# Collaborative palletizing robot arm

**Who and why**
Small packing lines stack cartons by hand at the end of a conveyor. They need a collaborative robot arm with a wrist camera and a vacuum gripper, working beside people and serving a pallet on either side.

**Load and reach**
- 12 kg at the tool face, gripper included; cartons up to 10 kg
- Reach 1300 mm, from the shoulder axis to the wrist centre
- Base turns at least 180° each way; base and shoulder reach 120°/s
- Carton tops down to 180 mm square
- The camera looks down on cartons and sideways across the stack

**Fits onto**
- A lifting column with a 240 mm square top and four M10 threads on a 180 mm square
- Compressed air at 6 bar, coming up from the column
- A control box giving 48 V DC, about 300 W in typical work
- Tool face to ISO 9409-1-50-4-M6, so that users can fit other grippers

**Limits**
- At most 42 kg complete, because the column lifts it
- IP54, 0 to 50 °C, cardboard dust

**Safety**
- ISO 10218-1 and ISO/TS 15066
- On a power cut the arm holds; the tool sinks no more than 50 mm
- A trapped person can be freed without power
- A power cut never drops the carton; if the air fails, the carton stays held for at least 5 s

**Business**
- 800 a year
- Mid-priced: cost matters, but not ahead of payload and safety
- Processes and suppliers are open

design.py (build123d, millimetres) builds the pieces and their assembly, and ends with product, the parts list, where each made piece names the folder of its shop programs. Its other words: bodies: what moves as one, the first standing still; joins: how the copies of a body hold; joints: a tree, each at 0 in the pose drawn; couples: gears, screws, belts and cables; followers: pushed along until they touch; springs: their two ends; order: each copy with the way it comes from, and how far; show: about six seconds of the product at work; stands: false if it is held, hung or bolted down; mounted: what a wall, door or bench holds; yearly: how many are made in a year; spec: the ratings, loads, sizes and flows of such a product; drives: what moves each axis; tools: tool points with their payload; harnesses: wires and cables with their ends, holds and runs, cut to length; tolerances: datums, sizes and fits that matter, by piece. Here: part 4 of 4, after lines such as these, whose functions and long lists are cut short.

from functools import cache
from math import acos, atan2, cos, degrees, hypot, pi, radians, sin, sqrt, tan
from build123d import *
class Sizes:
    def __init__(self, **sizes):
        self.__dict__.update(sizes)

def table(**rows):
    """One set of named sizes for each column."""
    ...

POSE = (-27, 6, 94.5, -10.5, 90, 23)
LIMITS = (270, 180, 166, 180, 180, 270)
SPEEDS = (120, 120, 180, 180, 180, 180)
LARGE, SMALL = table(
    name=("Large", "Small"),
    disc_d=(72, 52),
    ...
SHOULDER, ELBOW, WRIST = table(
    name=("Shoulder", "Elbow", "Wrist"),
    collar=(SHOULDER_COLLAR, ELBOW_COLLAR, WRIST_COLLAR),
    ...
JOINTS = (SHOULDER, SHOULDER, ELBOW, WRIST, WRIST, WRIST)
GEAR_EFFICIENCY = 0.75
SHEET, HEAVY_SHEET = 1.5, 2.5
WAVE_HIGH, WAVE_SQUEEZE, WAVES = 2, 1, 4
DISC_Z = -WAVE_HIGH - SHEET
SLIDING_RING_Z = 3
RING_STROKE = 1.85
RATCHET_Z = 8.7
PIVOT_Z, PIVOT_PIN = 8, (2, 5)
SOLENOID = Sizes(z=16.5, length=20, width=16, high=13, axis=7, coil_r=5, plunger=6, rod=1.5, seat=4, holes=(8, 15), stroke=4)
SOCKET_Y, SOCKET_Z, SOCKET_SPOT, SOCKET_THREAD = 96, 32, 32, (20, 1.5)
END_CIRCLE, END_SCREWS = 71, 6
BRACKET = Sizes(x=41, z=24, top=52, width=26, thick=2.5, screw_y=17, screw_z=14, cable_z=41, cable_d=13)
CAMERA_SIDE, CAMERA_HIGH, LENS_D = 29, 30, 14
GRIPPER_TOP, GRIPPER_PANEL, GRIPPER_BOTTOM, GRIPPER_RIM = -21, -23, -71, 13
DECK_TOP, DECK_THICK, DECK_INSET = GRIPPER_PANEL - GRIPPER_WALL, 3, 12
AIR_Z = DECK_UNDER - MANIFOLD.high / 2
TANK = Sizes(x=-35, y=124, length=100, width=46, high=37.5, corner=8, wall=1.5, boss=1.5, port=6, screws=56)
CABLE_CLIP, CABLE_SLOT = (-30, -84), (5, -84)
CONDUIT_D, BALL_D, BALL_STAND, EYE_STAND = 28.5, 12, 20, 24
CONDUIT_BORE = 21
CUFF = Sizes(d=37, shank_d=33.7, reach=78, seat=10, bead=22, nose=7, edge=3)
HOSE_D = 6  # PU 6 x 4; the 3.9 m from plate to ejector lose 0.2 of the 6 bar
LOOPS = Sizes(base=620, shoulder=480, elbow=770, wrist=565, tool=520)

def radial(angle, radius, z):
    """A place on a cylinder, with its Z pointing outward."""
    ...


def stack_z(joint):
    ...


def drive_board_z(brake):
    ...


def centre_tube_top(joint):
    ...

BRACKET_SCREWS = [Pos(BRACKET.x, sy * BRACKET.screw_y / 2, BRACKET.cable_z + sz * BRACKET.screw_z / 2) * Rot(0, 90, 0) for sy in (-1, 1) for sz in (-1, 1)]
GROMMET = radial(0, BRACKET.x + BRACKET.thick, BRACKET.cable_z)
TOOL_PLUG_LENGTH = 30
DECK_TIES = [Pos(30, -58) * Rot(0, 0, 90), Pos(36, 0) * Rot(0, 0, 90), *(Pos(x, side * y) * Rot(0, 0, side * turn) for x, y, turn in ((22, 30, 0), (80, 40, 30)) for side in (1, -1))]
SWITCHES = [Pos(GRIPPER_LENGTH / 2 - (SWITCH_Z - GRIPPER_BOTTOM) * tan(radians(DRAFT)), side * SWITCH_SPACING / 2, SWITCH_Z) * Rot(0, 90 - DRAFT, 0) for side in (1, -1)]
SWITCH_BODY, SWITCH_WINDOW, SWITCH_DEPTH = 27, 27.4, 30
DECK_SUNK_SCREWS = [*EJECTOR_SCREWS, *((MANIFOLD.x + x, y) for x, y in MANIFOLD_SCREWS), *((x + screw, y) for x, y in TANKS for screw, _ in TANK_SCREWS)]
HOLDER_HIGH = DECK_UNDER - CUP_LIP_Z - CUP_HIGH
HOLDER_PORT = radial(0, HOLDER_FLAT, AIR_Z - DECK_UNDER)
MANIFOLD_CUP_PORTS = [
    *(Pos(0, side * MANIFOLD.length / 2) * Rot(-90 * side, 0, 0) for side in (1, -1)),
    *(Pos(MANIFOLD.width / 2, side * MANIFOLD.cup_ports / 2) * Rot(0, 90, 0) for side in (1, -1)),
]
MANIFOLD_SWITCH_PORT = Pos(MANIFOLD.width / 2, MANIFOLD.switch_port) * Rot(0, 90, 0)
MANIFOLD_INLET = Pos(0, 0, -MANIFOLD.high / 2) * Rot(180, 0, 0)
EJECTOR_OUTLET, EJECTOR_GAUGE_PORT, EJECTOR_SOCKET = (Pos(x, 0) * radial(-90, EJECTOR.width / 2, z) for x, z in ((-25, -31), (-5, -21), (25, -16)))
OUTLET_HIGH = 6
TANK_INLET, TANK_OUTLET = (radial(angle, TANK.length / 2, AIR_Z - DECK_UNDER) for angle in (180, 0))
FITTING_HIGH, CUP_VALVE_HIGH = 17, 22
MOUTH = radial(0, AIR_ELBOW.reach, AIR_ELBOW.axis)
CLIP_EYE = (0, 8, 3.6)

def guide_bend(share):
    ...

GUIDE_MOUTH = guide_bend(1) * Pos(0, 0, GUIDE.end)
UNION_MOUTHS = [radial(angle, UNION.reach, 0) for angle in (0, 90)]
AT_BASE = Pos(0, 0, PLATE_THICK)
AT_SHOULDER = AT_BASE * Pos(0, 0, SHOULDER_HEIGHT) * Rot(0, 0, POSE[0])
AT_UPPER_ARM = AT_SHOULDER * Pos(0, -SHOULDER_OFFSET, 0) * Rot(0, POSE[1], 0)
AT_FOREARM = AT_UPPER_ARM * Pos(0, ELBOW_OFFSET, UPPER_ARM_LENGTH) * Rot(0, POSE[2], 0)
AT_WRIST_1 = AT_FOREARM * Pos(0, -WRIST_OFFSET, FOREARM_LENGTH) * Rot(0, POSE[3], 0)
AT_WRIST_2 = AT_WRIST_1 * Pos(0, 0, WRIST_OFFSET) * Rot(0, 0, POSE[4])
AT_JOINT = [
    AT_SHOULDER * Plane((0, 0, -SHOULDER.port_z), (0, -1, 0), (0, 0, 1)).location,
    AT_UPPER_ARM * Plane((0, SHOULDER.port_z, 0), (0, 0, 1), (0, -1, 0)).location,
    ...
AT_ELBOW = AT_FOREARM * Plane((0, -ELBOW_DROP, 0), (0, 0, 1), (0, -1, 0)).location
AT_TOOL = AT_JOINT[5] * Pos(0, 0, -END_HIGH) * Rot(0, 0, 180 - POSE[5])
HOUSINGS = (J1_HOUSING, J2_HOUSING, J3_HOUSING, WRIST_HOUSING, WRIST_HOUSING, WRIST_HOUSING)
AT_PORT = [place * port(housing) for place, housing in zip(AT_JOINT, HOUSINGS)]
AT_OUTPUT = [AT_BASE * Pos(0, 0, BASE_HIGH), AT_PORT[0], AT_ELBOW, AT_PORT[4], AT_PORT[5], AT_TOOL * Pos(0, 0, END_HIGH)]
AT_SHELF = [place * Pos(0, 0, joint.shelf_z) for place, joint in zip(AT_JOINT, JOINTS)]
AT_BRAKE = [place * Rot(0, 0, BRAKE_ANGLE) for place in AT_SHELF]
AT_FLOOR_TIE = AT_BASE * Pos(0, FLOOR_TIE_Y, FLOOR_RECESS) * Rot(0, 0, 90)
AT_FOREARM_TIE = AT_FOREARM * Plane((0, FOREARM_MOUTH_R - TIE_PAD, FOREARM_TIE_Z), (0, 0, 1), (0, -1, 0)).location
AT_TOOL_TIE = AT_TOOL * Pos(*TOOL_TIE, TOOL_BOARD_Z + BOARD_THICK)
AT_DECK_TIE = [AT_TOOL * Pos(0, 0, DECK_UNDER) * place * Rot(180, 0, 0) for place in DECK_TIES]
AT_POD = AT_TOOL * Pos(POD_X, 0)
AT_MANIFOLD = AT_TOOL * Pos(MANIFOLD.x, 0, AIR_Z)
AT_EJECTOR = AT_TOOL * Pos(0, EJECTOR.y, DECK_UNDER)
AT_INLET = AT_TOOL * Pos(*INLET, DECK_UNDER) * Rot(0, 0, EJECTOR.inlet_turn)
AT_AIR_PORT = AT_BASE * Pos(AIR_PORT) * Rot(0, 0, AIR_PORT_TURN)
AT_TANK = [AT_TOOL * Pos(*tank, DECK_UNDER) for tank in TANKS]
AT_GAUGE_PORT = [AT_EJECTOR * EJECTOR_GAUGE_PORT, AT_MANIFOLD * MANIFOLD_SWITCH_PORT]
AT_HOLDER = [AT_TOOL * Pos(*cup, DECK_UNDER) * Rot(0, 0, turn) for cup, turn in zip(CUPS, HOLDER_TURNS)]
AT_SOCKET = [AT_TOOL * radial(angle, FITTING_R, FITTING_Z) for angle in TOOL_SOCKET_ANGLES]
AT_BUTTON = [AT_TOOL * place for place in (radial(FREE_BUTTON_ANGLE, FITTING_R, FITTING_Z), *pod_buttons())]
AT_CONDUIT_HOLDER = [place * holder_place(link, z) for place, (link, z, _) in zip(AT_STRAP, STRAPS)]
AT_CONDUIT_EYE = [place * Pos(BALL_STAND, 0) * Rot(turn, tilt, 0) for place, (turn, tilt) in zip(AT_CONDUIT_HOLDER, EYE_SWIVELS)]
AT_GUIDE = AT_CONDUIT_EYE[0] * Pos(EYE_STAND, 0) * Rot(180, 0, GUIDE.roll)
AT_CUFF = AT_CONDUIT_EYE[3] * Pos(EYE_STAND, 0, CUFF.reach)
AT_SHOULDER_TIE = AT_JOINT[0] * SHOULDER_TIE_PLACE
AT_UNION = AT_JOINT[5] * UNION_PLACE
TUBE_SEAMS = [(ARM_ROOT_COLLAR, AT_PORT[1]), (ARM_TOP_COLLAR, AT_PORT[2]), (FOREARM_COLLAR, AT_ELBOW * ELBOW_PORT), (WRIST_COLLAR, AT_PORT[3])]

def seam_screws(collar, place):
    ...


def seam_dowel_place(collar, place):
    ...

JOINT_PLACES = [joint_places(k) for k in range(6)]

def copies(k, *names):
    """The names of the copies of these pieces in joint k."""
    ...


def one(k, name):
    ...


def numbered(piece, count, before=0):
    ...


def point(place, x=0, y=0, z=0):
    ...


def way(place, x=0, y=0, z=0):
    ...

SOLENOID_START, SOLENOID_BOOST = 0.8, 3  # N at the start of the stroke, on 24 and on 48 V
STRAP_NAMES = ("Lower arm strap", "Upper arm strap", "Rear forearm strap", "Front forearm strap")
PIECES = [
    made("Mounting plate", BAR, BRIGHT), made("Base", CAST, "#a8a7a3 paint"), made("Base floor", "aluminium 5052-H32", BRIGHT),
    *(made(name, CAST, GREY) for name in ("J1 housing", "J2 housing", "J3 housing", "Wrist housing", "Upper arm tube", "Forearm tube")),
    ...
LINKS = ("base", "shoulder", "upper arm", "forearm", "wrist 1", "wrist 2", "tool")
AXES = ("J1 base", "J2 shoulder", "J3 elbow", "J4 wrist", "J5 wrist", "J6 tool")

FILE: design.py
AXIS_WAYS = [way(AT_SHOULDER, z=1), way(AT_UPPER_ARM, y=1), way(AT_FOREARM, y=1), way(AT_WRIST_1, y=1), way(AT_WRIST_2, z=1), way(AT_TOOL, z=-1)]
HOUSING_COPIES = ("J1 housing-1", "J2 housing-1", "J3 housing-1", *numbered("Wrist housing", 3))
COLLAR_COPIES = ("Base-1", "J1 housing-1", "Elbow bend-1", "Wrist housing-2", "Wrist housing-3", "End module body-1")
HOUSING_LINKS, OUTPUT_LINKS = (1, 2, 2, 3, 4, 5), (0, 1, 3, 4, 5, 6)
TUBE_COUNTS = [collar.screws for collar, _ in TUBE_SEAMS]
TUBE_SCREWS = [*(numbered("Tube screw", TUBE_COUNTS[n], sum(TUBE_COUNTS[:n])) for n in range(3)), numbered("Forearm end screw", TUBE_COUNTS[3])]
TUBE_DOWELS = numbered("Tube dowel", 4)
TUBE_BANDS = ("Arm root band-1", "Arm top band-1", "Forearm root band-1", "Forearm end band-1")
STRAP_COPIES = [f"{name}-1" for name in STRAP_NAMES]
SWITCH_COPIES = ["Supply switch-1", "Vacuum switch-1"]
TOOL_COUNTS = {
    "End module body": 1, "Light ring": 1, "Tool flange": 1, "Tool flange screw": END_SCREWS, "Tool board standoff": 3, "Tool board": 1, "Tool board screw": 3, "Tool tie mount": 1, "Tool tie screw": 1,
    "Digital socket": 1, "Analogue socket": 1, "Tool plug": 1, "Socket cap": 1, "Button": 4, "Camera bracket": 1, "Bracket screw": 4, "Pod grommet": 1, "Camera": 1, "Camera screw": 4,
    "Camera standoff": 2, "Camera light board": 1, "Light standoff": 2, "Pod foam": 1, "Pod cap": 1, "Pod cap screw": 2, "Pod sleeve": 1, "Camera window": 1, "Pod sleeve screw": 2,
    "Gripper adapter": 1, "Gripper dowel": 1, "Gripper deck": 1, "Gripper screw": 4, "Gripper shell": 1, "Shell screw": 8, "Cable clip": 1, "Cable clip screw": 1,
    "Cup holder": 4, "Holder washer": 4, "Holder nut": 4, "Cup fitting": 4, "Suction cup": 4, "Vacuum manifold": 1, "Ejector": 1, "Deck screw": len(DECK_SUNK_SCREWS), "Deck tie mount": len(DECK_TIES),
    "Vacuum tank": 2, "Cup valve": 4, "Hose fitting": 4, "Gauge fitting": 2, "Air elbow": 2, "Supply switch": 1, "Vacuum switch": 1,
}

bodies = {link: [] for link in LINKS}
bodies["base"] += ["Mounting plate-1", "Base-1"]
bodies["shoulder"] += ["Shoulder tie mount-1"]
bodies["upper arm"] += ["Upper arm tube-1", *TUBE_SCREWS[0], *TUBE_SCREWS[1], *TUBE_DOWELS[:2], *TUBE_BANDS[:2], *STRAP_COPIES[:2], *numbered("Conduit holder", 2), *numbered("Conduit eye", 2), "Conduit guide-1"]
bodies["forearm"] += ["Elbow bend-1", "Forearm tube-1", "Forearm tie mount-1", "Forearm end ring-1", *TUBE_SCREWS[2], *TUBE_SCREWS[3], *TUBE_DOWELS[2:], *TUBE_BANDS[2:], *STRAP_COPIES[2:], *numbered("Conduit holder", 2, 2), *numbered("Conduit eye", 2, 2), "Conduit cuff-1"]
bodies["wrist 2"] += ["Union seat-1", "Hose union-1", "Union screw-1"]
bodies["tool"] += [copy for piece, count in TOOL_COUNTS.items() for copy in numbered(piece, count)]
joins = [
    *([dowel, "Mounting plate-1", "press"] for dowel in numbered("Base dowel", 2)),
    ["Forearm end ring-1", "Wrist housing-1", "glue"], ["Camera window-1", "Pod sleeve-1", "glue"], ["Light ring-1", "End module body-1", "glue"],
    ["Gripper dowel-1", "Gripper adapter-1", "press"], *([dowel, "Upper arm tube-1" if n < 2 else "Forearm tube-1", "press"] for n, dowel in enumerate(TUBE_DOWELS)),
    ["Pod foam-1", "End module body-1", "glue"], ["Forearm tie mount-1", "Forearm tube-1", "glue"], *([mount, "Gripper deck-1", "glue"] for mount in numbered("Deck tie mount", len(DECK_TIES))),
    ["Shoulder tie mount-1", "J1 housing-1", "glue"], ["Union seat-1", "Wrist housing-3", "glue"],
    ["Conduit eye-1", "Conduit guide-1", "clamp"], ["Conduit eye-4", "Conduit cuff-1", "clamp"],
    *([switch, "Gripper shell-1", "snap"] for switch in SWITCH_COPIES),
    *([strap, f"Conduit holder-{n + 1}", "tie"] for n, strap in enumerate(STRAP_COPIES)),
    *([strap, "Upper arm tube-1" if n < 2 else "Forearm tube-1", "tie"] for n, strap in enumerate(STRAP_COPIES)),
]
joints = [
    {"name": AXES[k], "type": "hinge", "on": LINKS[k], "moves": LINKS[k + 1], "at": point(AT_JOINT[k], z=JOINTS[k].port_z), "axis": AXIS_WAYS[k], "range": [-LIMITS[k] - POSE[k], LIMITS[k] - POSE[k]]}
    for k in range(6)
]
drives, couples, followers, springs = [], [], [], []
for k, joint in enumerate(JOINTS):
    link, lever = LINKS[HOUSING_LINKS[k]], AT_BRAKE[k]
    rotor, plunger, arms, ring, disc = (f"J{k + 1} {part}" for part in ("rotor", "brake plunger", "brake lever", "brake ring", "brake disc"))
    front, rear = copies(k, "bearing outer ring")
    lever_swing = round(degrees(SOLENOID.stroke / (joint.brake.solenoid_x - joint.brake.pivot_x)) + 0.2, 1)
    bodies[link] += [HOUSING_COPIES[k], rear, *copies(
        k, "cover", "cover seal", "bearing plate", "crossed roller outer ring", "flexspline", "stator", "windings", "input O-ring", "gear screw", "cover standoff",
        "preload plate", "friction wave washer", "encoder board", "drive board", "tie mount", "Pivot pin", "Solenoid frame", "Solenoid screw",
        "brake standoff", "Board standoff", "Board screw", "Cover screw", "Tie mount screw", "snap ring", "brake lining")]
    bodies[LINKS[OUTPUT_LINKS[k]]] += [front, *copies(
        k, "output flange", "centre tube", "seam ring", "seam band", "circular spline", "crossed roller inner ring", "bearing wave washer", "output O-ring", "output screw", "collar screw",
        "Flange dowel", "output encoder ring", "Output ring screw", "tube bearing inner ring", "wire bush")]
    bodies[rotor] = copies(
        k, "motor shaft", "wave generator", "bearing inner ring", "rotor", "circlip", "motor encoder ring", "Motor ring screw", "tube bearing outer ring",
        "Clutch washer", "Clutch lining", "Clutch wave washer")
    bodies[plunger], bodies[arms], bodies[ring] = copies(k, "Solenoid plunger"), copies(k, "brake lever"), copies(k, "sliding ring", "Stop pin")
    bodies[disc] = copies(k, "brake disc", "Guide pin", "Brake spring")
    joins += [
        [one(k, "stator"), HOUSING_COPIES[k], "glue"], [one(k, "rotor"), one(k, "motor shaft"), "glue"], [one(k, "motor shaft"), one(k, "wave generator"), "press"],
        [rear, one(k, "bearing plate"), "press"], [one(k, "centre tube"), one(k, "output flange"), "press"],
        *([facing, washer, "glue"] for facing, washer in zip(copies(k, "Clutch lining"), copies(k, "Clutch washer")[1:])),
        [one(k, "seam ring"), COLLAR_COPIES[k], "glue"], [one(k, "Stop pin"), one(k, "sliding ring"), "press"],
        *([inner, one(k, "wave generator"), "press"] for inner in copies(k, "bearing inner ring")),
        [one(k, "tube bearing outer ring"), one(k, "motor shaft"), "glue"], [one(k, "wire bush"), one(k, "centre tube"), "press"],
        [one(k, "brake lining"), HOUSING_COPIES[k], "glue"], [one(k, "Flange dowel"), one(k, "output flange"), "press"],
        *([pin, one(k, "brake disc"), "press"] for pin in copies(k, "Guide pin")),
        *([pin, one(k, "preload plate"), "press"] for pin in copies(k, "Pivot pin")),
    ]
    joints += [
        {"name": rotor, "type": "hinge", "on": link, "moves": rotor, "at": point(AT_JOINT[k], z=joint.gear_from), "axis": AXIS_WAYS[k]},
        {"name": plunger, "type": "slide", "on": link, "moves": plunger, "at": point(lever, joint.brake.solenoid_x, 0, SOLENOID.z + 12), "axis": way(lever, z=1), "range": [0, SOLENOID.stroke]},
        {"name": arms, "type": "hinge", "on": link, "moves": arms, "at": point(lever, joint.brake.pivot_x, 0, PIVOT_Z), "axis": way(lever, y=-1), "range": [0, lever_swing]},
        {"name": disc, "type": "hinge", "on": link, "moves": disc, "at": point(lever, z=DISC_Z), "axis": way(lever, z=1), "holds_by": copies(k, "friction wave washer", "brake disc")},
        {"name": ring, "type": "slide", "on": disc, "moves": ring, "at": point(lever, z=SLIDING_RING_Z), "axis": way(lever, z=1), "range": [0, RING_STROKE]},
    ]
    if joint.brake.clutch:
        ratchet = f"J{k + 1} ratchet"
        bodies[ratchet] = copies(k, "ratchet")
        joints.append({"name": ratchet, "type": "hinge", "on": rotor, "moves": ratchet, "at": point(lever, z=RATCHET_Z + SHEET / 2), "axis": way(lever, z=1), "holds_by": [one(k, "Clutch lining"), one(k, "ratchet")]})
    else:
        bodies[rotor] += copies(k, "ratchet")
    # The flexspline stands with the housing, so the circular spline turns the same way as the motor, at the ratio plus one.
    couples.append({"follows": rotor, "drive": AXES[k], "ratio": (joint.ratio + 1) * (OUTPUT_LINKS[k] - HOUSING_LINKS[k]), "between": [one(k, "wave generator"), one(k, "circular spline")], "unit": True})
    drives += [
        {"joint": AXES[k], "by": copies(k, "stator", "rotor"), "rated": joint.rated, "peak": joint.peak, "speed": SPEEDS[k], "brake": True},
        {"joint": plunger, "by": copies(k, "Solenoid frame", "Solenoid plunger"), "rated": SOLENOID_START, "peak": SOLENOID_BOOST, "speed": 200},
    ]
    followers += [{"joint": arms, "between": copies(k, "brake lever", "Solenoid plunger"), "toward": 1}, {"joint": ring, "between": copies(k, "sliding ring", "brake lever"), "toward": 1}]
    springs += [
        {"copy": spring, "from": [disc, point(place)], "to": [ring, point(place, z=SLIDING_RING_Z + WAVE_HIGH)]}
        for spring, place in zip(copies(k, "Brake spring"), JOINT_PLACES[k]["Brake spring"])
    ]

# ---------------------------------------------------------------- order of assembly


def put(names, place, travel):
    """These come along the place's Z, from below if the travel is negative."""
    return {"put": [names] if isinstance(names, str) else names, "from": way(place, z=travel), "travel": abs(travel)}


def each(names, places, travel):
    return [put(name, place, travel) for name, place in zip(names, places)]


def group(name, *steps):
    return {"group": name, "steps": list(steps)}


def ratchet_steps(k):
    at, ratchet = AT_JOINT[k], one(k, "ratchet")
    if not JOINTS[k].brake.clutch:
        return [put(ratchet, at, 90)]
    (seat, *washers), lined = copies(k, "Clutch washer"), (f"J{k + 1} lower lining", f"J{k + 1} upper lining")
    return [
        *(group(name, {"put": [washer]}, put(facing, at, travel)) for name, washer, facing, travel in zip(lined, washers, copies(k, "Clutch lining"), (10, -10))),
        *(put(name, at, 90) for name in (seat, one(k, "Clutch wave washer"), f"@{lined[0]}", ratchet, f"@{lined[1]}")),
    ]


def joint_steps(k):
    """A joint is built and run in on the bench, without its cover. The code rings are set once the encoder board is tight."""
    joint, at, name = JOINTS[k], AT_JOINT[k], f"J{k + 1}"
    (front_in, rear_in), (front_out, rear_out), far = copies(k, "bearing inner ring"), copies(k, "bearing outer ring"), joint.length
    return [
        group(f"{name} plate", {"put": copies(k, "bearing plate")}, put([rear_in, rear_out], at, -20), put(copies(k, "snap ring"), at, -10)),
        group(f"{name} shaft", {"put": copies(k, "motor shaft")}, put(copies(k, "tube bearing inner ring", "tube bearing outer ring"), at, -70)),
        group(f"{name} drive", {"put": copies(k, "drive board")}, put(copies(k, "tie mount"), at, 20), put(copies(k, "Tie mount screw"), at, -10)),
        group(
            f"{name} gear", {"put": copies(k, "crossed roller outer ring", "crossed roller inner ring", "circular spline", "flexspline", "wave generator")},
            put([front_in, front_out], at, -20), *(put(names, at, 80) for names in (copies(k, "input O-ring"), f"@{name} plate", f"@{name} shaft", copies(k, "rotor"))),
        ),
        group(
            f"{name} flange", {"put": copies(k, "output flange")}, *each(copies(k, "Flange dowel"), JOINT_PLACES[k]["Flange dowel"], 10),
            put(copies(k, "bearing wave washer"), at, 30), put(copies(k, "centre tube"), at, 30), put(copies(k, "wire bush"), at, 20),
        ),
        group(f"{name} stop", {"put": copies(k, "sliding ring")}, put(copies(k, "Stop pin"), at, -10)),
        group(
            f"{name} brake", {"put": copies(k, "brake disc")},
            *(put(copies(k, piece), at, 45) for piece in ("friction wave washer", "preload plate", "Brake spring")),
            put(f"@{name} stop", at, 45), put(copies(k, "Guide pin"), at, 45), put(copies(k, "brake lever"), at, 45),
            *each(copies(k, "Pivot pin"), JOINT_PLACES[k]["Pivot pin"], -20),
            put(copies(k, "Solenoid frame", "Solenoid plunger"), at, 35), put(copies(k, "Solenoid screw"), JOINT_PLACES[k]["Solenoid screw"][0], 10),
        ),
        group(
            name, {"put": [HOUSING_COPIES[k]]}, put(copies(k, "brake lining"), at, 90),
            put(copies(k, "stator", "windings"), at, -far), put(f"@{name} gear", at, -far), put(copies(k, "gear screw"), at, -70),
            put(copies(k, "output O-ring"), at, -20), put(f"@{name} flange", at, -far), put(copies(k, "output screw"), at, -30), put(f"@{name} brake", at, 90),
            put(copies(k, "brake standoff"), at, 90), *ratchet_steps(k),
            *(put(copies(k, piece), at, 90) for piece in ("circlip", "motor encoder ring", "encoder board", "Board standoff", "output encoder ring")),
            *(step for screw in ("Motor ring screw", "Output ring screw") for step in each(copies(k, screw), JOINT_PLACES[k][screw], 20)),
            put(f"@{name} drive", at, 90), *(put(copies(k, piece), at, 90) for piece in ("Board screw", "cover standoff") if copies(k, piece)),
        ),
    ]


def seam_steps(screws, band, collar, place):
    return [*each(screws, seam_screws(collar, place), 15), {"put": [band], "in_place": "opened"}]  # a closed band, parked on the link and stretched over the screws


def output_seam(k):
    return seam_steps(copies(k, "collar screw"), one(k, "seam band"), JOINTS[k].collar, AT_OUTPUT[k])


def tube_seam(n):
    return seam_steps(TUBE_SCREWS[n], TUBE_BANDS[n], *TUBE_SEAMS[n])


def with_dowels(name, tube, seams, *steps):
    return group(name, {"put": [tube]}, *(put(TUBE_DOWELS[n], seam_dowel_place(*TUBE_SEAMS[n]), 10) for n in seams), *steps)


def with_ring(k, name, first):
    return group(name, {"put": [first]}, put(copies(k, "seam ring"), AT_OUTPUT[k], 20))


order = [
    *(step for k in range(6) for step in joint_steps(k)),
    group(
        "foot", {"put": ["Base-1"]}, put("Base socket-1", radial(90, 0, 0), 20), put("Base floor-1", AT_BASE, -10), put(numbered("Floor screw", 4), AT_BASE, -15),
        put("Floor tie mount-1", AT_BASE, 100), put("Floor tie screw-1", AT_BASE, -15), put(copies(0, "seam ring"), AT_BASE, 20),
    ),
    with_dowels("upper arm", "Upper arm tube-1", (0, 1)), with_dowels("forearm", "Forearm tube-1", (2, 3), put("Forearm tie mount-1", AT_FOREARM, -20)),
    with_ring(2, "elbow", "Elbow bend-1"), with_ring(3, "wrist 1", "@J5"), with_ring(4, "wrist 2", "@J6"),
    group("forearm end", {"put": ["@J4"]}, put("Forearm end ring-1", AT_PORT[3], 20)),
    group("tool board", {"put": ["Tool board-1"]}, put("Tool tie mount-1", AT_TOOL, 15), put("Tool tie screw-1", AT_TOOL, -10)),
    group(
        "tool flange", {"put": ["Tool flange-1"]}, put(numbered("Tool board standoff", 3), AT_TOOL, 15), put("@tool board", AT_TOOL, 15),
        put(numbered("Tool board screw", 3), AT_TOOL, 15),
    ),
    group("pod sleeve", {"put": ["Pod sleeve-1"]}, put("Camera window-1", AT_TOOL, 65)),
    group(
        "end module", {"put": ["End module body-1"]}, put(copies(5, "seam ring"), AT_TOOL, 20),
        *each(["Digital socket-1", "Analogue socket-1", "Socket cap-1", "Button-1"], [*AT_SOCKET, AT_SOCKET[1], AT_BUTTON[0]], 20),
        put("Light ring-1", AT_TOOL, -15), put("@tool flange", AT_TOOL, -30), put(numbered("Tool flange screw", END_SCREWS), AT_TOOL, -30),
        put("Pod foam-1", AT_TOOL * GROMMET, 10), put("Camera bracket-1", AT_TOOL * BRACKET_SCREWS[0], 15), put(numbered("Bracket screw", 4), AT_TOOL * BRACKET_SCREWS[0], 80),
        put(["Camera-1", *numbered("Camera standoff", 2)], AT_TOOL, -40), put(numbered("Camera screw", 4), AT_TOOL, 50), put("Pod grommet-1", AT_TOOL * GROMMET, 10),
        group("pod cap", {"put": ["Pod cap-1"]}, *each(numbered("Button", 3, 1), AT_BUTTON[1:], 15)),
        put("@pod cap", AT_TOOL, 60), put(numbered("Pod cap screw", 2), AT_TOOL, -80),
        put("Camera light board-1", AT_TOOL, -25), put(numbered("Light standoff", 2), AT_TOOL, -20),
        put("@pod sleeve", AT_TOOL, -65), put(numbered("Pod sleeve screw", 2), AT_TOOL, -15),
    ),
    group(
        "gripper", {"put": ["Gripper deck-1"]},
        group(
            "manifold", {"put": ["Vacuum manifold-1"]},
            *each([*numbered("Hose fitting", 4), "Gauge fitting-2", "Air elbow-2"], [AT_MANIFOLD * place for place in (*MANIFOLD_CUP_PORTS, MANIFOLD_SWITCH_PORT, MANIFOLD_INLET)], 15),
        ),
        group("ejector", {"put": ["Ejector-1"]}, put("Air elbow-1", AT_TOOL, 20), put("Gauge fitting-1", AT_GAUGE_PORT[0], 15)),
        put("@manifold", AT_TOOL, -20), put("@ejector", AT_TOOL, -45), put(numbered("Vacuum tank", 2), AT_TOOL, -45),
        put(numbered("Deck screw", len(DECK_SUNK_SCREWS)), AT_TOOL, 20), put(numbered("Deck tie mount", len(DECK_TIES)), AT_TOOL, -20),
        *(group(f"holder {n}", {"put": [f"Cup holder-{n}"]}, put(f"Cup valve-{n}", place * HOLDER_PORT, 15)) for n, place in enumerate(AT_HOLDER, 1)),
        *(put(f"@holder {n}", AT_TOOL, -60) for n in range(1, 5)), put(numbered("Holder washer", 4), AT_TOOL, 25), put(numbered("Holder nut", 4), AT_TOOL, 25),
        *(put([f"Cup fitting-{n}", f"Suction cup-{n}"], AT_TOOL, -30) for n in range(1, 5)),
        put("Gripper shell-1", AT_TOOL, 70), put("Cable clip-1", AT_TOOL, 20), put([*numbered("Shell screw", 8), "Cable clip screw-1"], AT_TOOL, 25),
        put(SWITCH_COPIES, AT_TOOL * SWITCHES[0], 40),
    ),
    {"put": ["Mounting plate-1"]}, put("Air elbow-3", AT_BASE, 20), put(numbered("Base dowel", 2), AT_BASE, 20), put("@foot", AT_BASE, 20),
    put(numbered("Base washer", 4), AT_BASE, 90), put(numbered("Base bolt", 4), AT_BASE, 120),
    put("@J1", AT_OUTPUT[0], 30), *output_seam(0),
    put(copies(1, "seam ring"), AT_OUTPUT[1], 20), put("@J2", AT_OUTPUT[1], 30), *output_seam(1),
    put("@upper arm", AT_PORT[1], 30), *tube_seam(0), put("@J3", AT_PORT[2], -30), *tube_seam(1),
    put("@elbow", AT_OUTPUT[2], -30), *output_seam(2), put("@forearm", AT_FOREARM, 30), *tube_seam(2),
    put("@forearm end", AT_FOREARM, 30), *tube_seam(3),
    put("@wrist 1", AT_OUTPUT[3], -30), *output_seam(3), put("@wrist 2", AT_OUTPUT[4], -30), *output_seam(4), put("@end module", AT_TOOL, -30), *output_seam(5),
    *(put(copies(k, piece), AT_JOINT[k], 80) for k in range(6) for piece in ("cover seal", "cover", "Cover screw")),
    group("adapter", {"put": ["Gripper adapter-1"]}, put("Gripper dowel-1", AT_TOOL, 25)),
    put("@adapter", AT_TOOL, -60), put("@gripper", AT_TOOL, -45), put(numbered("Gripper screw", 4), AT_TOOL, -120), put("Tool plug-1", AT_SOCKET[0], 20),
    *each([[f"Conduit holder-{n}", f"Conduit eye-{n}"] for n in range(1, 5)], [place * Rot(0, 90, 0) for place in AT_CONDUIT_HOLDER], 30),
    *({"put": [strap], "in_place": "wound"} for strap in STRAP_COPIES), put("Conduit guide-1", AT_GUIDE, 20), put("Conduit cuff-1", AT_CUFF, 20),
    put("Shoulder tie mount-1", AT_SHOULDER_TIE, 20), *(put(name, AT_UNION, 20) for name in ("Union seat-1", "Hose union-1", "Union screw-1")),
]

# ---------------------------------------------------------------- wiring

PHASES = ("PHASE_U", "PHASE_V", "PHASE_W")
BUS_LINES = ("TX+", "TX-", "RX+", "RX-")
STOP_LINES = ("STOP_A", "STOP_B")
CAMERA_LINES = ("CAM_N", "CAM_P")
POWER_LINES = ("GND", "+48V")  # an XT30 has its minus mark at pin 1
# A line from the control box lies between each two pairs of a bus plug, so the stop lines are no neighbours.
TRUNK_LINES = (*BUS_LINES[:2], STOP_LINES[0], *CAMERA_LINES, STOP_LINES[1], *BUS_LINES[2:], "RELEASE")
ENCODER_LINES = ("+12V", "GND", "SCK", "MISO", "MOSI", "CS_MOTOR", "CS_OUTPUT")
DIGITAL_LINES = ("+24V_TOOL", "DI0", "DI1", "DI2", "DO0", "DO1", "DO2", "GND")
ANALOGUE_LINES = ("+24V_TOOL", "DI3", "DO3", "AI", "GND")
POD_BUTTONS = ("GRIP", "VISION", "POINT")
POD_LINES = ("+5V", "GND", *CAMERA_LINES, *POD_BUTTONS, "GND")

COLOURS = ("red", "black", "yellow", "green", "blue", "white", "orange", "brown")
PAIR_D = 1  # two cores of 0.5

# Trunk, from the base socket to the tool board: power wire, its lasting amps, and the free length between its ties.
# Its wires lie loose where they twist: 1600 degrees a metre along the axis of J1, where AWG16 bears 1700, and 1800 in the tubes of J4 and J5, where the pairs bear 2000.
TRUNK = (("AWG16", 10, 228), ("AWG16", 8, 263), ("AWG16", 6, 606), ("AWG20", 4.5, 476), ("AWG20", 4.5, 177), ("AWG20", 4.5, 175), ("AWG20", 1, 220))
TRUNK_STEPS = ("@J1", "@J2", "@J3", "@forearm end", "@wrist 1", "@wrist 2", "@end module")
# Free lengths from each tie to the power plug, the bus plug and, on the tool board, the camera's plug
TAILS = (((64,), (32, 72)), ((32, 50), (32, 72)), ((32, 50), (32, 43)), ((25, 75), (24, 55)), ((18, 60), (24, 55)), ((18, 60), (24, 55)), ((18, 60), (28, 46, 62)))
LEADS = dict(zip((SHOULDER, ELBOW, WRIST), table(wire=("AWG16", "AWG16", "AWG20"), motor=(73, 63, 56), brake=(30, 30, 23), encoder=(16, 16, 14))))


def end(copy, by, place, **more):
    """A socket or wire end at a place: it opens along Z, with its pins along Y."""
    return {"on": copy, "by": by, "at": point(place), "out": way(place, z=1), "row": way(place, y=1), **more}


def plug(board, ref):
    return {"board": board, "ref": ref}


def tie(copy, place, high, aside=0):
    return {"tie": copy, "at": point(place, 0, aside, high), "along": way(place, x=1)}


def straight_wires(nets, size, amps, first="a", second="b", colours=COLOURS):
    return [[net, f"{first}.{n + 1}", f"{second}.{n + 1}", f"{size} PTFE flex {colours[n]}", amps] for n, net in enumerate(nets)]


def twisted_pair(nets, first, second, pins, colour):
    """100 ohm pair of fine strands, made for torsion. It has no screen, so the power wire is the only return; no motor wire runs beside it in the trunk."""
    cores = [[net, str(pins[0] + n), str(pins[1] + n), core, 0.05] for n, (net, core) in enumerate(zip(nets, ("white", colour)))]
    return {"kind": "2x0.05 twisted pair robot cable", "d": PAIR_D, "from": first, "to": second, "cores": cores}


def lead(name, after, first, second, length, wires, *points):
    return {"name": name, "after": after, "ends": {"a": first, "b": second}, "runs": [["a", length, *points, "b"]], "wires": wires}


def joint_leads(k):
    joint, brake, at, size, board, step = JOINTS[k], JOINTS[k].brake, AT_JOINT[k], LEADS[JOINTS[k]], one(k, "drive board"), f"@J{k + 1} drive"
    winding = radial(-15, joint.stator_d / 2 - 2.5, stack_z(joint) + joint.stack + joint.winding / 2 + 0.7)
    coil = AT_BRAKE[k] * Pos(brake.solenoid_x, 0) * radial(-90, SOLENOID.coil_r + 0.1, SOLENOID.z + SOLENOID.length - 3.5)
    amps = round(joint.rated / (joint.ratio + 1) / GEAR_EFFICIENCY / joint.motor_constant, 1)
    rise = point(at, joint.stator_d / 2 + 3, winding.position.Y, joint.shelf_z + 6)
    return [
        lead(f"J{k + 1} motor", step, end(one(k, "windings"), "lead", at * winding), plug(board, "J5"), size.motor, straight_wires(PHASES, size.wire, amps), rise),
        lead(f"J{k + 1} brake", step, end(one(k, "Solenoid frame"), "lead", coil), plug(board, "J6"), size.brake, straight_wires(("+48V_BRAKE", "BRAKE"), "AWG28", 0.25)),
        lead(f"J{k + 1} encoders", step, plug(one(k, "encoder board"), "J1"), plug(board, "J7"), size.encoder, straight_wires(ENCODER_LINES, "AWG30", 0.1)),
    ]


def way_out(k, by_tube):
    """From joint k's board down the centre tube, or down the cable way and through the port."""
    joint, top, x = JOINTS[k], centre_tube_top(JOINTS[k]), JOINTS[k].stator_d / 2 + 3
    points = [(0, top - 4), (0, joint.port_z), (0, 0)] if by_tube else [(x - 1, top), (x, joint.shelf_z + 5), (HOUSINGS[k].port_x - 6, joint.port_z + 1)]
    return [point(AT_JOINT[k], x, 0, z) for x, z in points]


def board_tie(k, by_tube, radius):
    return tie(copies(k, "tie mount")[by_tube], JOINT_PLACES[k][f"{JOINTS[k].brake.name} tie mount"][by_tube], JOINTS[k].brake.tie_high + radius)


def fed_by_tube(k):
    return OUTPUT_LINKS[k] < HOUSING_LINKS[k]


def trunk_side(k, inlet, wire):
    """Plugs and tie on joint k's board, and the way from there out of the joint."""
    board, by_tube = one(k, "drive board"), inlet == fed_by_tube(k)
    return Sizes(
        plugs=[
            plug(board, "J8" if JOINTS[k] is ELBOW and not inlet else "J1" if by_tube == (JOINTS[k].brake is LARGE) else "J2"),
            plug(board, "J3" if inlet else "J4") | {"keyed": "sleeve marked IN" if inlet else "sleeve marked OUT"},
        ],
        points=way_out(k, by_tube), tie=board_tie(k, by_tube, BUNDLE_R[wire]),
        bow=[point(AT_SHELF[k], x, y, drive_board_z(SMALL) + z) for x, y, z in ((-14, 13, 13), (-27, 11, 13), (-29, 2, 11)) if by_tube and JOINTS[k] is WRIST],
    )


BUNDLE_R = {"AWG16": 2.4, "AWG20": 2}
# Braided runs in the link tubes: the tie where each starts, and its way
ARM_WAYS = {2: ("tie1", [point(AT_UPPER_ARM, z=z) for z in (200, 440)]), 3: ("forearm", [point(AT_FOREARM, z=z) for z in (280, 460)])}
ELBOW_SPAN = 275  # from J3's board to the tie in the forearm's mouth
# One turn round the end module's room takes up the twist of J6, and lets the module be held off
TRUNK_LOOP = [point(AT_TOOL, *p) for p in ((9, 3, 46), (10, 19, 42), (-12, 24, 42), (-29, 11, 39), (-24, 0, 36))]
BASE_LEADS = AT_BASE * radial(90, SOCKET_Y - 10, SOCKET_Z) * Rot(0, 180, 0)


def trunk(n):
    """Power, bus, camera pair and the control box's lines, with plugs at every joint.

    The first is tied in the open foot, the fourth in the loose forearm, the last plugged and tied on the tool board; their free plugs then go up the centre tube.
    """
    (wire, amps, length), last = TRUNK[n], n == len(JOINTS)
    in_foot, on_tool_board = {"after": "Floor tie screw-1"}, {"after": "Tool board screw-3"}
    first = trunk_side(n - 1, False, wire) if n else Sizes(
        plugs=[end("Base socket-1", "lead", BASE_LEADS, pitch=1.5) | in_foot], points=[], bow=[],
        tie=tie("Floor tie mount-1", AT_FLOOR_TIE, LARGE.tie_high + BUNDLE_R[wire]) | in_foot)
    second = trunk_side(n, True, wire) if not last else Sizes(
        plugs=[plug("Tool board-1", ref) | on_tool_board for ref in ("J1", "J2", "J7")], points=TRUNK_LOOP[::-1], bow=[point(AT_TOOL, -8, 15, 43), point(AT_TOOL, -1, 6, 39)],
        tie=tie("Tool tie mount-1", AT_TOOL_TIE, SMALL.tie_high + BUNDLE_R[wire]) | on_tool_board)
    start, in_tube = ARM_WAYS.get(n, ("tie1", []))
    via = [start, length, *first.points * (start == "tie1"), *in_tube, *second.points[::-1], "tie2"]
    ends, holds, runs = {}, {"tie1": first.tie, "tie2": second.tie}, [{"via": via, "cover": "braid"} if in_tube else via]
    if start not in holds:
        holds[start] = tie("Forearm tie mount-1", AT_FOREARM_TIE, LARGE.tie_high + BUNDLE_R[wire]) | {"after": "Forearm tie mount-1"}
        runs.append(["tie1", ELBOW_SPAN, *first.points, point(AT_ELBOW, 15, 0, -45), start])
    for number, side, tails in zip("12", (first, second), TAILS[n]):
        for kind, where, tail in zip(("power", "bus", "camera"), side.plugs, tails):
            ends[kind + number] = where
            runs.append([kind + number, tail, *side.bow * (kind == "bus"), f"tie{number}"])
    (source, skip), pin = ("bus1", 0) if n else ("power1", len(POWER_LINES)), {line: k for k, line in enumerate(TRUNK_LINES, 1)}
    bus = [f"OUT_{line}>IN_{line}" for line in BUS_LINES]
    pairs = ((bus[:2], pin["TX+"], "orange"), (bus[2:], pin["RX+"], "green"), (CAMERA_LINES, pin["CAM_N"], "blue"))
    arrivals = (("bus2", 1), ("bus2", 3), ("camera2", 1)) if last else [("bus2", k) for _, k, _ in pairs]
    lines = () if last else zip((*STOP_LINES, "RELEASE"), ("yellow", "brown", "grey"))
    return {
        "name": f"Trunk to {(*AXES, 'end module')[n]}", "after": TRUNK_STEPS[n], "ends": ends, "holds": holds, "runs": runs,
        "wires": straight_wires(("GND", "+48V_WRIST>+48V") if first.plugs[0].get("ref") == "J8" else POWER_LINES, wire, amps, "power1", "power2", ("black", "red"))
        + [[line, f"{source}.{skip + pin[line]}", f"bus2.{pin[line]}", f"AWG28 PTFE flex {colour}", 0.01] for line, colour in lines],
        "cables": [twisted_pair(nets, source, target, (skip + k, to), colour) for (nets, k, colour), (target, to) in zip(pairs, arrivals)],
    }


def behind(place, depth):
    return place * Pos(0, 0, -depth) * Rot(0, 180, 0)


def hose(name, after, first, second, d, length, *points):
    return {"name": name, "after": after, "ends": {"a": first, "b": second}, "runs": [["a", length, *points, "b"]], "cables": [{"kind": "black PU hose", "d": d, "from": "a", "to": "b"}]}


def fitting(copy, place, high=FITTING_HIGH):
    return end(copy, "fitting", place * Pos(0, 0, high))


def deck_tie(n, d, aside=0):
    return tie(f"Deck tie mount-{n + 1}", AT_DECK_TIE[n], LARGE.tie_high + d / 2, aside)


def manifold_port(n):
    return fitting(f"Hose fitting-{n + 1}", AT_MANIFOLD * MANIFOLD_CUP_PORTS[n])


def tank_port(n, port):
    return fitting(f"Vacuum tank-{n + 1}", AT_TANK[n] * port, TANK.port)


def cup_hose(n, source, length, *points):
    """It reaches its cup anywhere along the slot, with the holder turned to suit."""
    return hose(f"Cup hose {n + 1}", "Suction cup-4", source, fitting(f"Cup valve-{n + 1}", AT_HOLDER[n] * HOLDER_PORT, CUP_VALVE_HIGH), 6, length, *points)


def gripper_hoses(n, side):
    """One side's hoses: round the rear slot's end to the tank and on to the front cup, to the rear cup, and through the middle to the switch."""

    def passing(*points, z=AIR_Z):
        return [point(AT_TOOL, x, side * y, z) for x, y in points]

    return [
        hose(f"Tank hose {n + 1}", "Suction cup-4", manifold_port(n), tank_port(n, TANK_INLET), 6, 98, *passing((-116, 92), (-121, 114), (-108, 124))),
        cup_hose(n, tank_port(n, TANK_OUTLET), 60), cup_hose(n + 2, manifold_port(n + 2), 145, *passing((-20, 12), (9, 33))),
        hose(
            f"Gauge hose {n + 1}", SWITCH_COPIES[1], fitting(f"Gauge fitting-{n + 1}", AT_GAUGE_PORT[n]), fitting(SWITCH_COPIES[n], behind(AT_TOOL * SWITCHES[n], SWITCH_DEPTH), 0),
            4, (41, 103)[n], "middle", 60, "front", 34) | {"holds": {"middle": deck_tie(n + 2, 4), "front": deck_tie(n + 4, 4)}},
    ]


def led(place, *points):
    return [point(place, *p) for p in points]


def conduit_hold(n):
    return {"by": f"Conduit eye-{n + 1}", "at": point(AT_CONDUIT_EYE[n], EYE_STAND), "along": way(AT_CONDUIT_EYE[n], z=1)}


HOUSED_AFTER = {"fitted_in_place": True}  # the crimped leads pass the socket's hole, and are then pushed into their housing

# Supply rails
#   48 V, 10 A (30 A peak)  control box > base socket > trunk, from board to board > six drives and the tool board.
#                           Mains, breaker, braking resistor and safety relays are in the control box.
#                           Earth comes through the socket's shell into the base, and on through the bare seats of the joints.
#   48 V wrist, 5 A fuse    socket J8 of the J3 drive board > J4 to J6 and the tool board, on 6 A contacts; J8 stays empty in the J1 and J2 joints
#   48 V brake, 0.5 A fuse  on each drive board: the brake solenoid
#   12 V, 1 A               converter on each drive board, always on: the 3.3 V converter, the encoder board's 5 V converter and, through the two stop switches, the gate drivers
#   3.3 V, 0.5 A            converter on each drive board and on the tool board: controller and EtherCAT slave
#   24 V, 1.5 A fuse        converter on the tool board: both M8 sockets, gripper valves and switches; light ring
#   5 V, 0.6 A              converter on the tool board: camera and its light
# Stop
#   The motors stop the arm first. Then the safety relays take 24 V off STOP_A and STOP_B; either alone shuts every bridge and lets every brake fall in.
#   Controllers, encoders, bus and tool board run on. While the control box's release button is held, RELEASE lets the chosen brake be lifted with the bridges dead.
#   With no power at all, the arm is supported, the joint's cover comes off by its three screws, and a finger presses the solenoid's plunger.
#   Without power the suction valve stands open, so the ejector runs on. A cup that lifts is shut off by its valve, and the other three hold 198 N.
#   If the air fails, the supply switch has the carton set down; the 0.4 l behind the non-return valve hold 10 kg for 9 s at a leak of 1 l/min.
# Loads and inputs
#   J1 to J3 motors         bridge of the large drive board, socket J5, "motor" lead, 15 A (19 A peak); J3 12 A (13 A peak)
#   J4 to J6 motors         bridge of the small drive board, socket J5, "motor" lead, 3.2 A (4.5 A peak)
#   brake solenoids         the controller's low-side switch in series with those of gate supply and RELEASE, with diode, socket J6, "brake" lead
#   two encoders a joint    SPI, socket J7, "encoders" lead
#   EtherCAT, stop, release sockets J3 in and J4 out, trunk
#   camera                  1000BASE-T1 in the trunk, through J3 and J4 of each drive board to tool board J7, and on from J6 in "Pod"
#   buttons                 tool board J5 and J6, "Free button" and "Pod"
#   valves and switches     DO0 suction off, DO1 blow-off, DI0 vacuum and DI1 air supply at tool board J3, "Digital socket" and "Gripper cable"
harnesses = [
    *(harness for k in range(6) for harness in joint_leads(k)),
    *map(trunk, range(7)),
    lead("Digital socket", "@tool flange", end("Digital socket-1", "lead", behind(AT_SOCKET[0], 8)), plug("Tool board-1", "J3") | HOUSED_AFTER, 22, straight_wires(DIGITAL_LINES, "AWG26", 1.5)),
    lead("Analogue socket", "@tool flange", end("Analogue socket-1", "lead", behind(AT_SOCKET[1], 8)), plug("Tool board-1", "J4") | HOUSED_AFTER, 26, straight_wires(ANALOGUE_LINES, "AWG26", 1.5)),
    lead("Free button", "@tool flange", end("Button-1", "solder", behind(AT_BUTTON[0], 9), pitch=4), plug("Tool board-1", "J5"), 28, straight_wires(("FREE", "GND"), "AWG28", 0.01)),
    {
        "name": "Pod", "after": "Camera screw-4",
        "ends": {
            "board": plug("Tool board-1", "J6"), "camera": end("Camera-1", "JST GH 4", AT_POD * Pos(0, 0, BRACKET.z + 3)),
            **{line.lower(): end(f"Button-{n + 1}", "solder", behind(AT_BUTTON[n], 9), pitch=4) for n, line in enumerate(POD_BUTTONS, 1)},
        },
        "holds": {
            "grommet": {"by": "Pod grommet-1", "at": point(AT_TOOL * GROMMET, z=-BRACKET.thick), "along": way(AT_TOOL, x=1), "after": "Pod grommet-1"},
            "fork": {"at": point(AT_TOOL, BRACKET.x + 9, -0.4, BRACKET.cable_z), "along": way(AT_TOOL, 6, -1), "body": "tool"},
        },
        "runs": [
            ["board", 21, "grommet", 9, "fork"], ["fork", 40, point(AT_POD, -20, 6, 41), "camera"],
            *(["fork", 48, point(AT_POD, -20, -7, z), line.lower()] for line, z in zip(POD_BUTTONS, (37, 40, 43))),
        ],
        "wires": [
            *straight_wires(POD_LINES[:2], "AWG28", 0.6, "board", "camera"),
            *([line, f"board.{n}", f"{line.lower()}.1", "AWG28 PTFE yellow", 0.01] for n, line in enumerate(POD_BUTTONS, 5)),
            *(["GND", first, second, "AWG28 PTFE black", 0.01] for first, second in (("board.8", "grip.2"), ("grip.2", "vision.2"), ("vision.2", "point.2"))),
        ],
        "cables": [twisted_pair(CAMERA_LINES, "board", "camera", (3, 3), "blue")],
    },
    lead("Camera light", "Camera light board-1", end("Camera-1", "lead", behind(AT_POD * Pos(12, 11, BRACKET.z), CAMERA_HIGH)), plug("Camera light board-1", "J1"), 24, straight_wires(("LIGHT", "GND"), "AWG28", 0.2)),
    hose(
        "Vacuum hose", "Suction cup-4", fitting("Ejector-1", AT_EJECTOR * EJECTOR_OUTLET, OUTLET_HIGH), fitting("Air elbow-2", AT_MANIFOLD * MANIFOLD_INLET * MOUTH, 0),
        HOSE_D, 94, point(AT_TOOL, -42, 17, -60)),
    *gripper_hoses(0, 1), *gripper_hoses(1, -1),

    {
        "name": "Gripper cable", "after": SWITCH_COPIES[1],
        "ends": {
            "plug": end("Digital socket-1", "M8 8", AT_SOCKET[0] * Pos(0, 0, 3 + TOOL_PLUG_LENGTH), drawn="Tool plug-1"),
            "cores": {"by": "strip", "at": point(AT_DECK_TIE[0], 10, 0, LARGE.tie_high + 2.4), "along": way(AT_DECK_TIE[0], x=1), "body": "tool"},
            "valve": end("Ejector-1", "JST PH 3", AT_EJECTOR * EJECTOR_SOCKET),
            **{name: end(SWITCH_COPIES[n], "JST PH 3", behind(AT_TOOL * SWITCHES[n] * Pos(9, 0), SWITCH_DEPTH - 6)) for n, name in enumerate(("far", "near"))},
        },
        "holds": {
            "clip": {"by": "Cable clip-1", "at": point(AT_TOOL * Pos(*CABLE_CLIP, GRIPPER_PANEL), *CLIP_EYE), "along": way(AT_TOOL, x=1)},
            "tie": deck_tie(0, 4.8), "middle": deck_tie(1, 3), "far tie": deck_tie(4, 2, 3.5), "near tie": deck_tie(5, 2, -3.5),
        },
        "runs": [
            ["plug", 172, point(AT_TOOL, -68, -88, 28), point(AT_TOOL, -100, -92, 4), point(AT_TOOL, -80, -80, -17), "clip", 88, point(AT_TOOL, 4, -84, DECK_TOP), "tie", 10, "cores"],
            ["cores", 60, point(AT_TOOL, 40, -35, -39), point(AT_TOOL, 55, -30, -44), "near tie", 43, "near"],
            ["cores", 52, point(AT_TOOL, 32, -30, -38), "middle"],
            ["middle", 68, point(AT_TOOL, 48, 26, -44), "far tie", 43, "far"], ["middle", 70, point(AT_TOOL, 31, 32, -38), "valve"],
        ],
        "cables": [{"kind": "6x0.14 black cable", "d": 4.8, "from": "plug", "to": "cores", "cores": [
            [DIGITAL_LINES[pin - 1], str(pin), str(n + 1), colour, 0.15] for n, (pin, colour) in enumerate(((1, "brown"), (2, "white"), (3, "grey"), (5, "black"), (8, "blue"), (6, "pink")))]}],
        "wires": [[net, first, second, f"0.14 mm2 {colour}", 0.15] for net, first, second, colour in (
            ("+24V_TOOL", "cores.1", "near.1", "brown"), ("+24V_TOOL", "cores.1", "far.1", "brown"), ("+24V_TOOL", "cores.1", "valve.1", "brown"), ("DI0", "cores.2", "near.2", "white"),
            ("DI1", "cores.3", "far.2", "grey"), ("DO0", "cores.4", "valve.2", "black"), ("DO1", "cores.6", "valve.3", "pink"),
            ("GND", "cores.5", "near.3", "blue"), ("GND", "cores.5", "far.3", "blue"))],
    },
    {
        "name": "Air supply",
        "ends": {"column": fitting("Air elbow-3", AT_AIR_PORT * MOUTH, 0), "union": fitting("Hose union-1", AT_UNION * UNION_MOUTHS[0], 0)},
        "holds": {
            "shoulder": tie("Shoulder tie mount-1", AT_SHOULDER_TIE, SMALL.tie_high + HOSE_D / 2),
            "foot": {"by": "Conduit guide-1", "at": point(AT_GUIDE * GUIDE_MOUTH), "along": way(AT_GUIDE * GUIDE_MOUTH, z=-1)},
            **{f"holder{n + 1}": conduit_hold(n) for n in range(4)},
            "mouth": {"by": "Conduit cuff-1", "at": point(AT_CUFF), "along": way(AT_CUFF, z=1)},
        },
        "runs": [
            ["column", LOOPS.base, *led(AT_BASE, (-5, 215, -20), (-70, 215, -115), (-70, 105, -105), (-25, 75, 0)), "shoulder", LOOPS.shoulder, *led(AT_SHOULDER, (-90, 85, 55), (-190, 35, 60), (-195, -70, 15)), "foot"],
            {"cover": f"conduit {CONDUIT_BORE}", "in": "Conduit guide-1", "via": ["foot", 186, *(point(AT_GUIDE * guide_bend(share / 4)) for share in range(4, -1, -1)), "holder1"]},
            {"cover": f"conduit {CONDUIT_BORE}", "via": [
                "holder1", 297, "holder2", LOOPS.elbow,
                *led(AT_UPPER_ARM, (-155, 10, 540), (-205, 50, 615), (-215, 115, 680), (-165, 185, 725), (-80, 225, 735), (15, 230, 715), (105, 210, 695)),
                "holder3", 286, "holder4", CUFF.reach, "mouth"]},
            ["mouth", LOOPS.wrist, *led(AT_TOOL, (-90, 125, 215), (-55, 195, 195), (-25, 250, 150), (10, 250, 75), (25, 185, 35), (15, 110, 60)), "union"],
        ],
        "cables": [{"kind": "black PU hose", "d": HOSE_D, "from": "column", "to": "union"}],
    },
    hose(
        "Gripper supply", "Union screw-1", fitting("Hose union-1", AT_UNION * UNION_MOUTHS[1], 0), fitting("Air elbow-1", AT_INLET * MOUTH, 0),
        HOSE_D, LOOPS.tool, *led(AT_TOOL, (-100, 85, 130), (-160, 140, 110), (-175, 200, 50), (-115, 210, -5), (-45, 165, -20))),
]

# Suction through each cup, its holder and its valve
flows = [{"of": "air", "bar": 0.6, "in": point(place, z=-HOLDER_HIGH - 13), "out": point(place * HOLDER_PORT, z=CUP_VALVE_HIGH - 1), "bore": 2} for place in AT_HOLDER]

# Gear and bearing plate share one bore of the housing
tolerances = {}
for name, joint in (("J1 housing", SHOULDER), ("J2 housing", SHOULDER), ("J3 housing", ELBOW), ("Wrist housing", WRIST)):
    seat, skin = [joint.gear_circle / 2, 0, joint.seat_z], [joint.gear_d / 2, 0, joint.gear_to + 1]
    tolerances[name] = {"datums": [seat, skin], "features": [{"at": skin, "size": "H7"}]}
    tolerances[f"{joint.name} bearing plate"] = {"datums": [seat, skin], "features": [{"at": skin, "size": "h7"}]}

product = {
    "name": "Collaborative palletizing robot arm with vacuum gripper",
    "yearly": 800,
    "pieces": {name: entry for pieces in PIECES for name, entry in pieces.items()},
    "bodies": bodies,
    "joins": joins,
    "joints": joints,
    "drives": drives,
    "couples": couples,
    "followers": followers,
    "springs": springs,
    "tools": [{"on": "Tool flange-1", "at": point(AT_TOOL), "payload_kg": 12}],
    "tolerances": tolerances,
    "order": order,
    "harnesses": harnesses,
    "show": [
        {"move": dict(zip(AXES, (-63, 14, -10, -4, 0, -23))), "seconds": 1.2},
        {"move": dict(zip(AXES, (-63, 27, 6, -33, 0, -23))), "seconds": 0.8},
        {"move": dict(zip(AXES, (-63, 0, -10, 10, 0, -23))), "seconds": 0.8},
        {"move": dict(zip(AXES, (-160, 32, 2, -34, 0, 60))), "seconds": 1.4},
        {"move": dict(zip(AXES, (-160, 12, -10, -2, 0, 116))), "seconds": 0.5},
        {"move": dict(zip(AXES, (-70, -20, -35, 20, -60, -156))), "seconds": 2},
        {"move": dict(zip(AXES, (0, 0, 0, 0, 0, 0))), "seconds": 1.2},
    ],
    "stands": False,
    "mounted": ["Mounting plate-1"],
    "spec": {"grams": 37400, "volts": 48, "watts": 300, "ip": 54, "celsius": [0, 50], "mates": [["Tool flange-1", "PCD 50"]], "flows": flows},
}
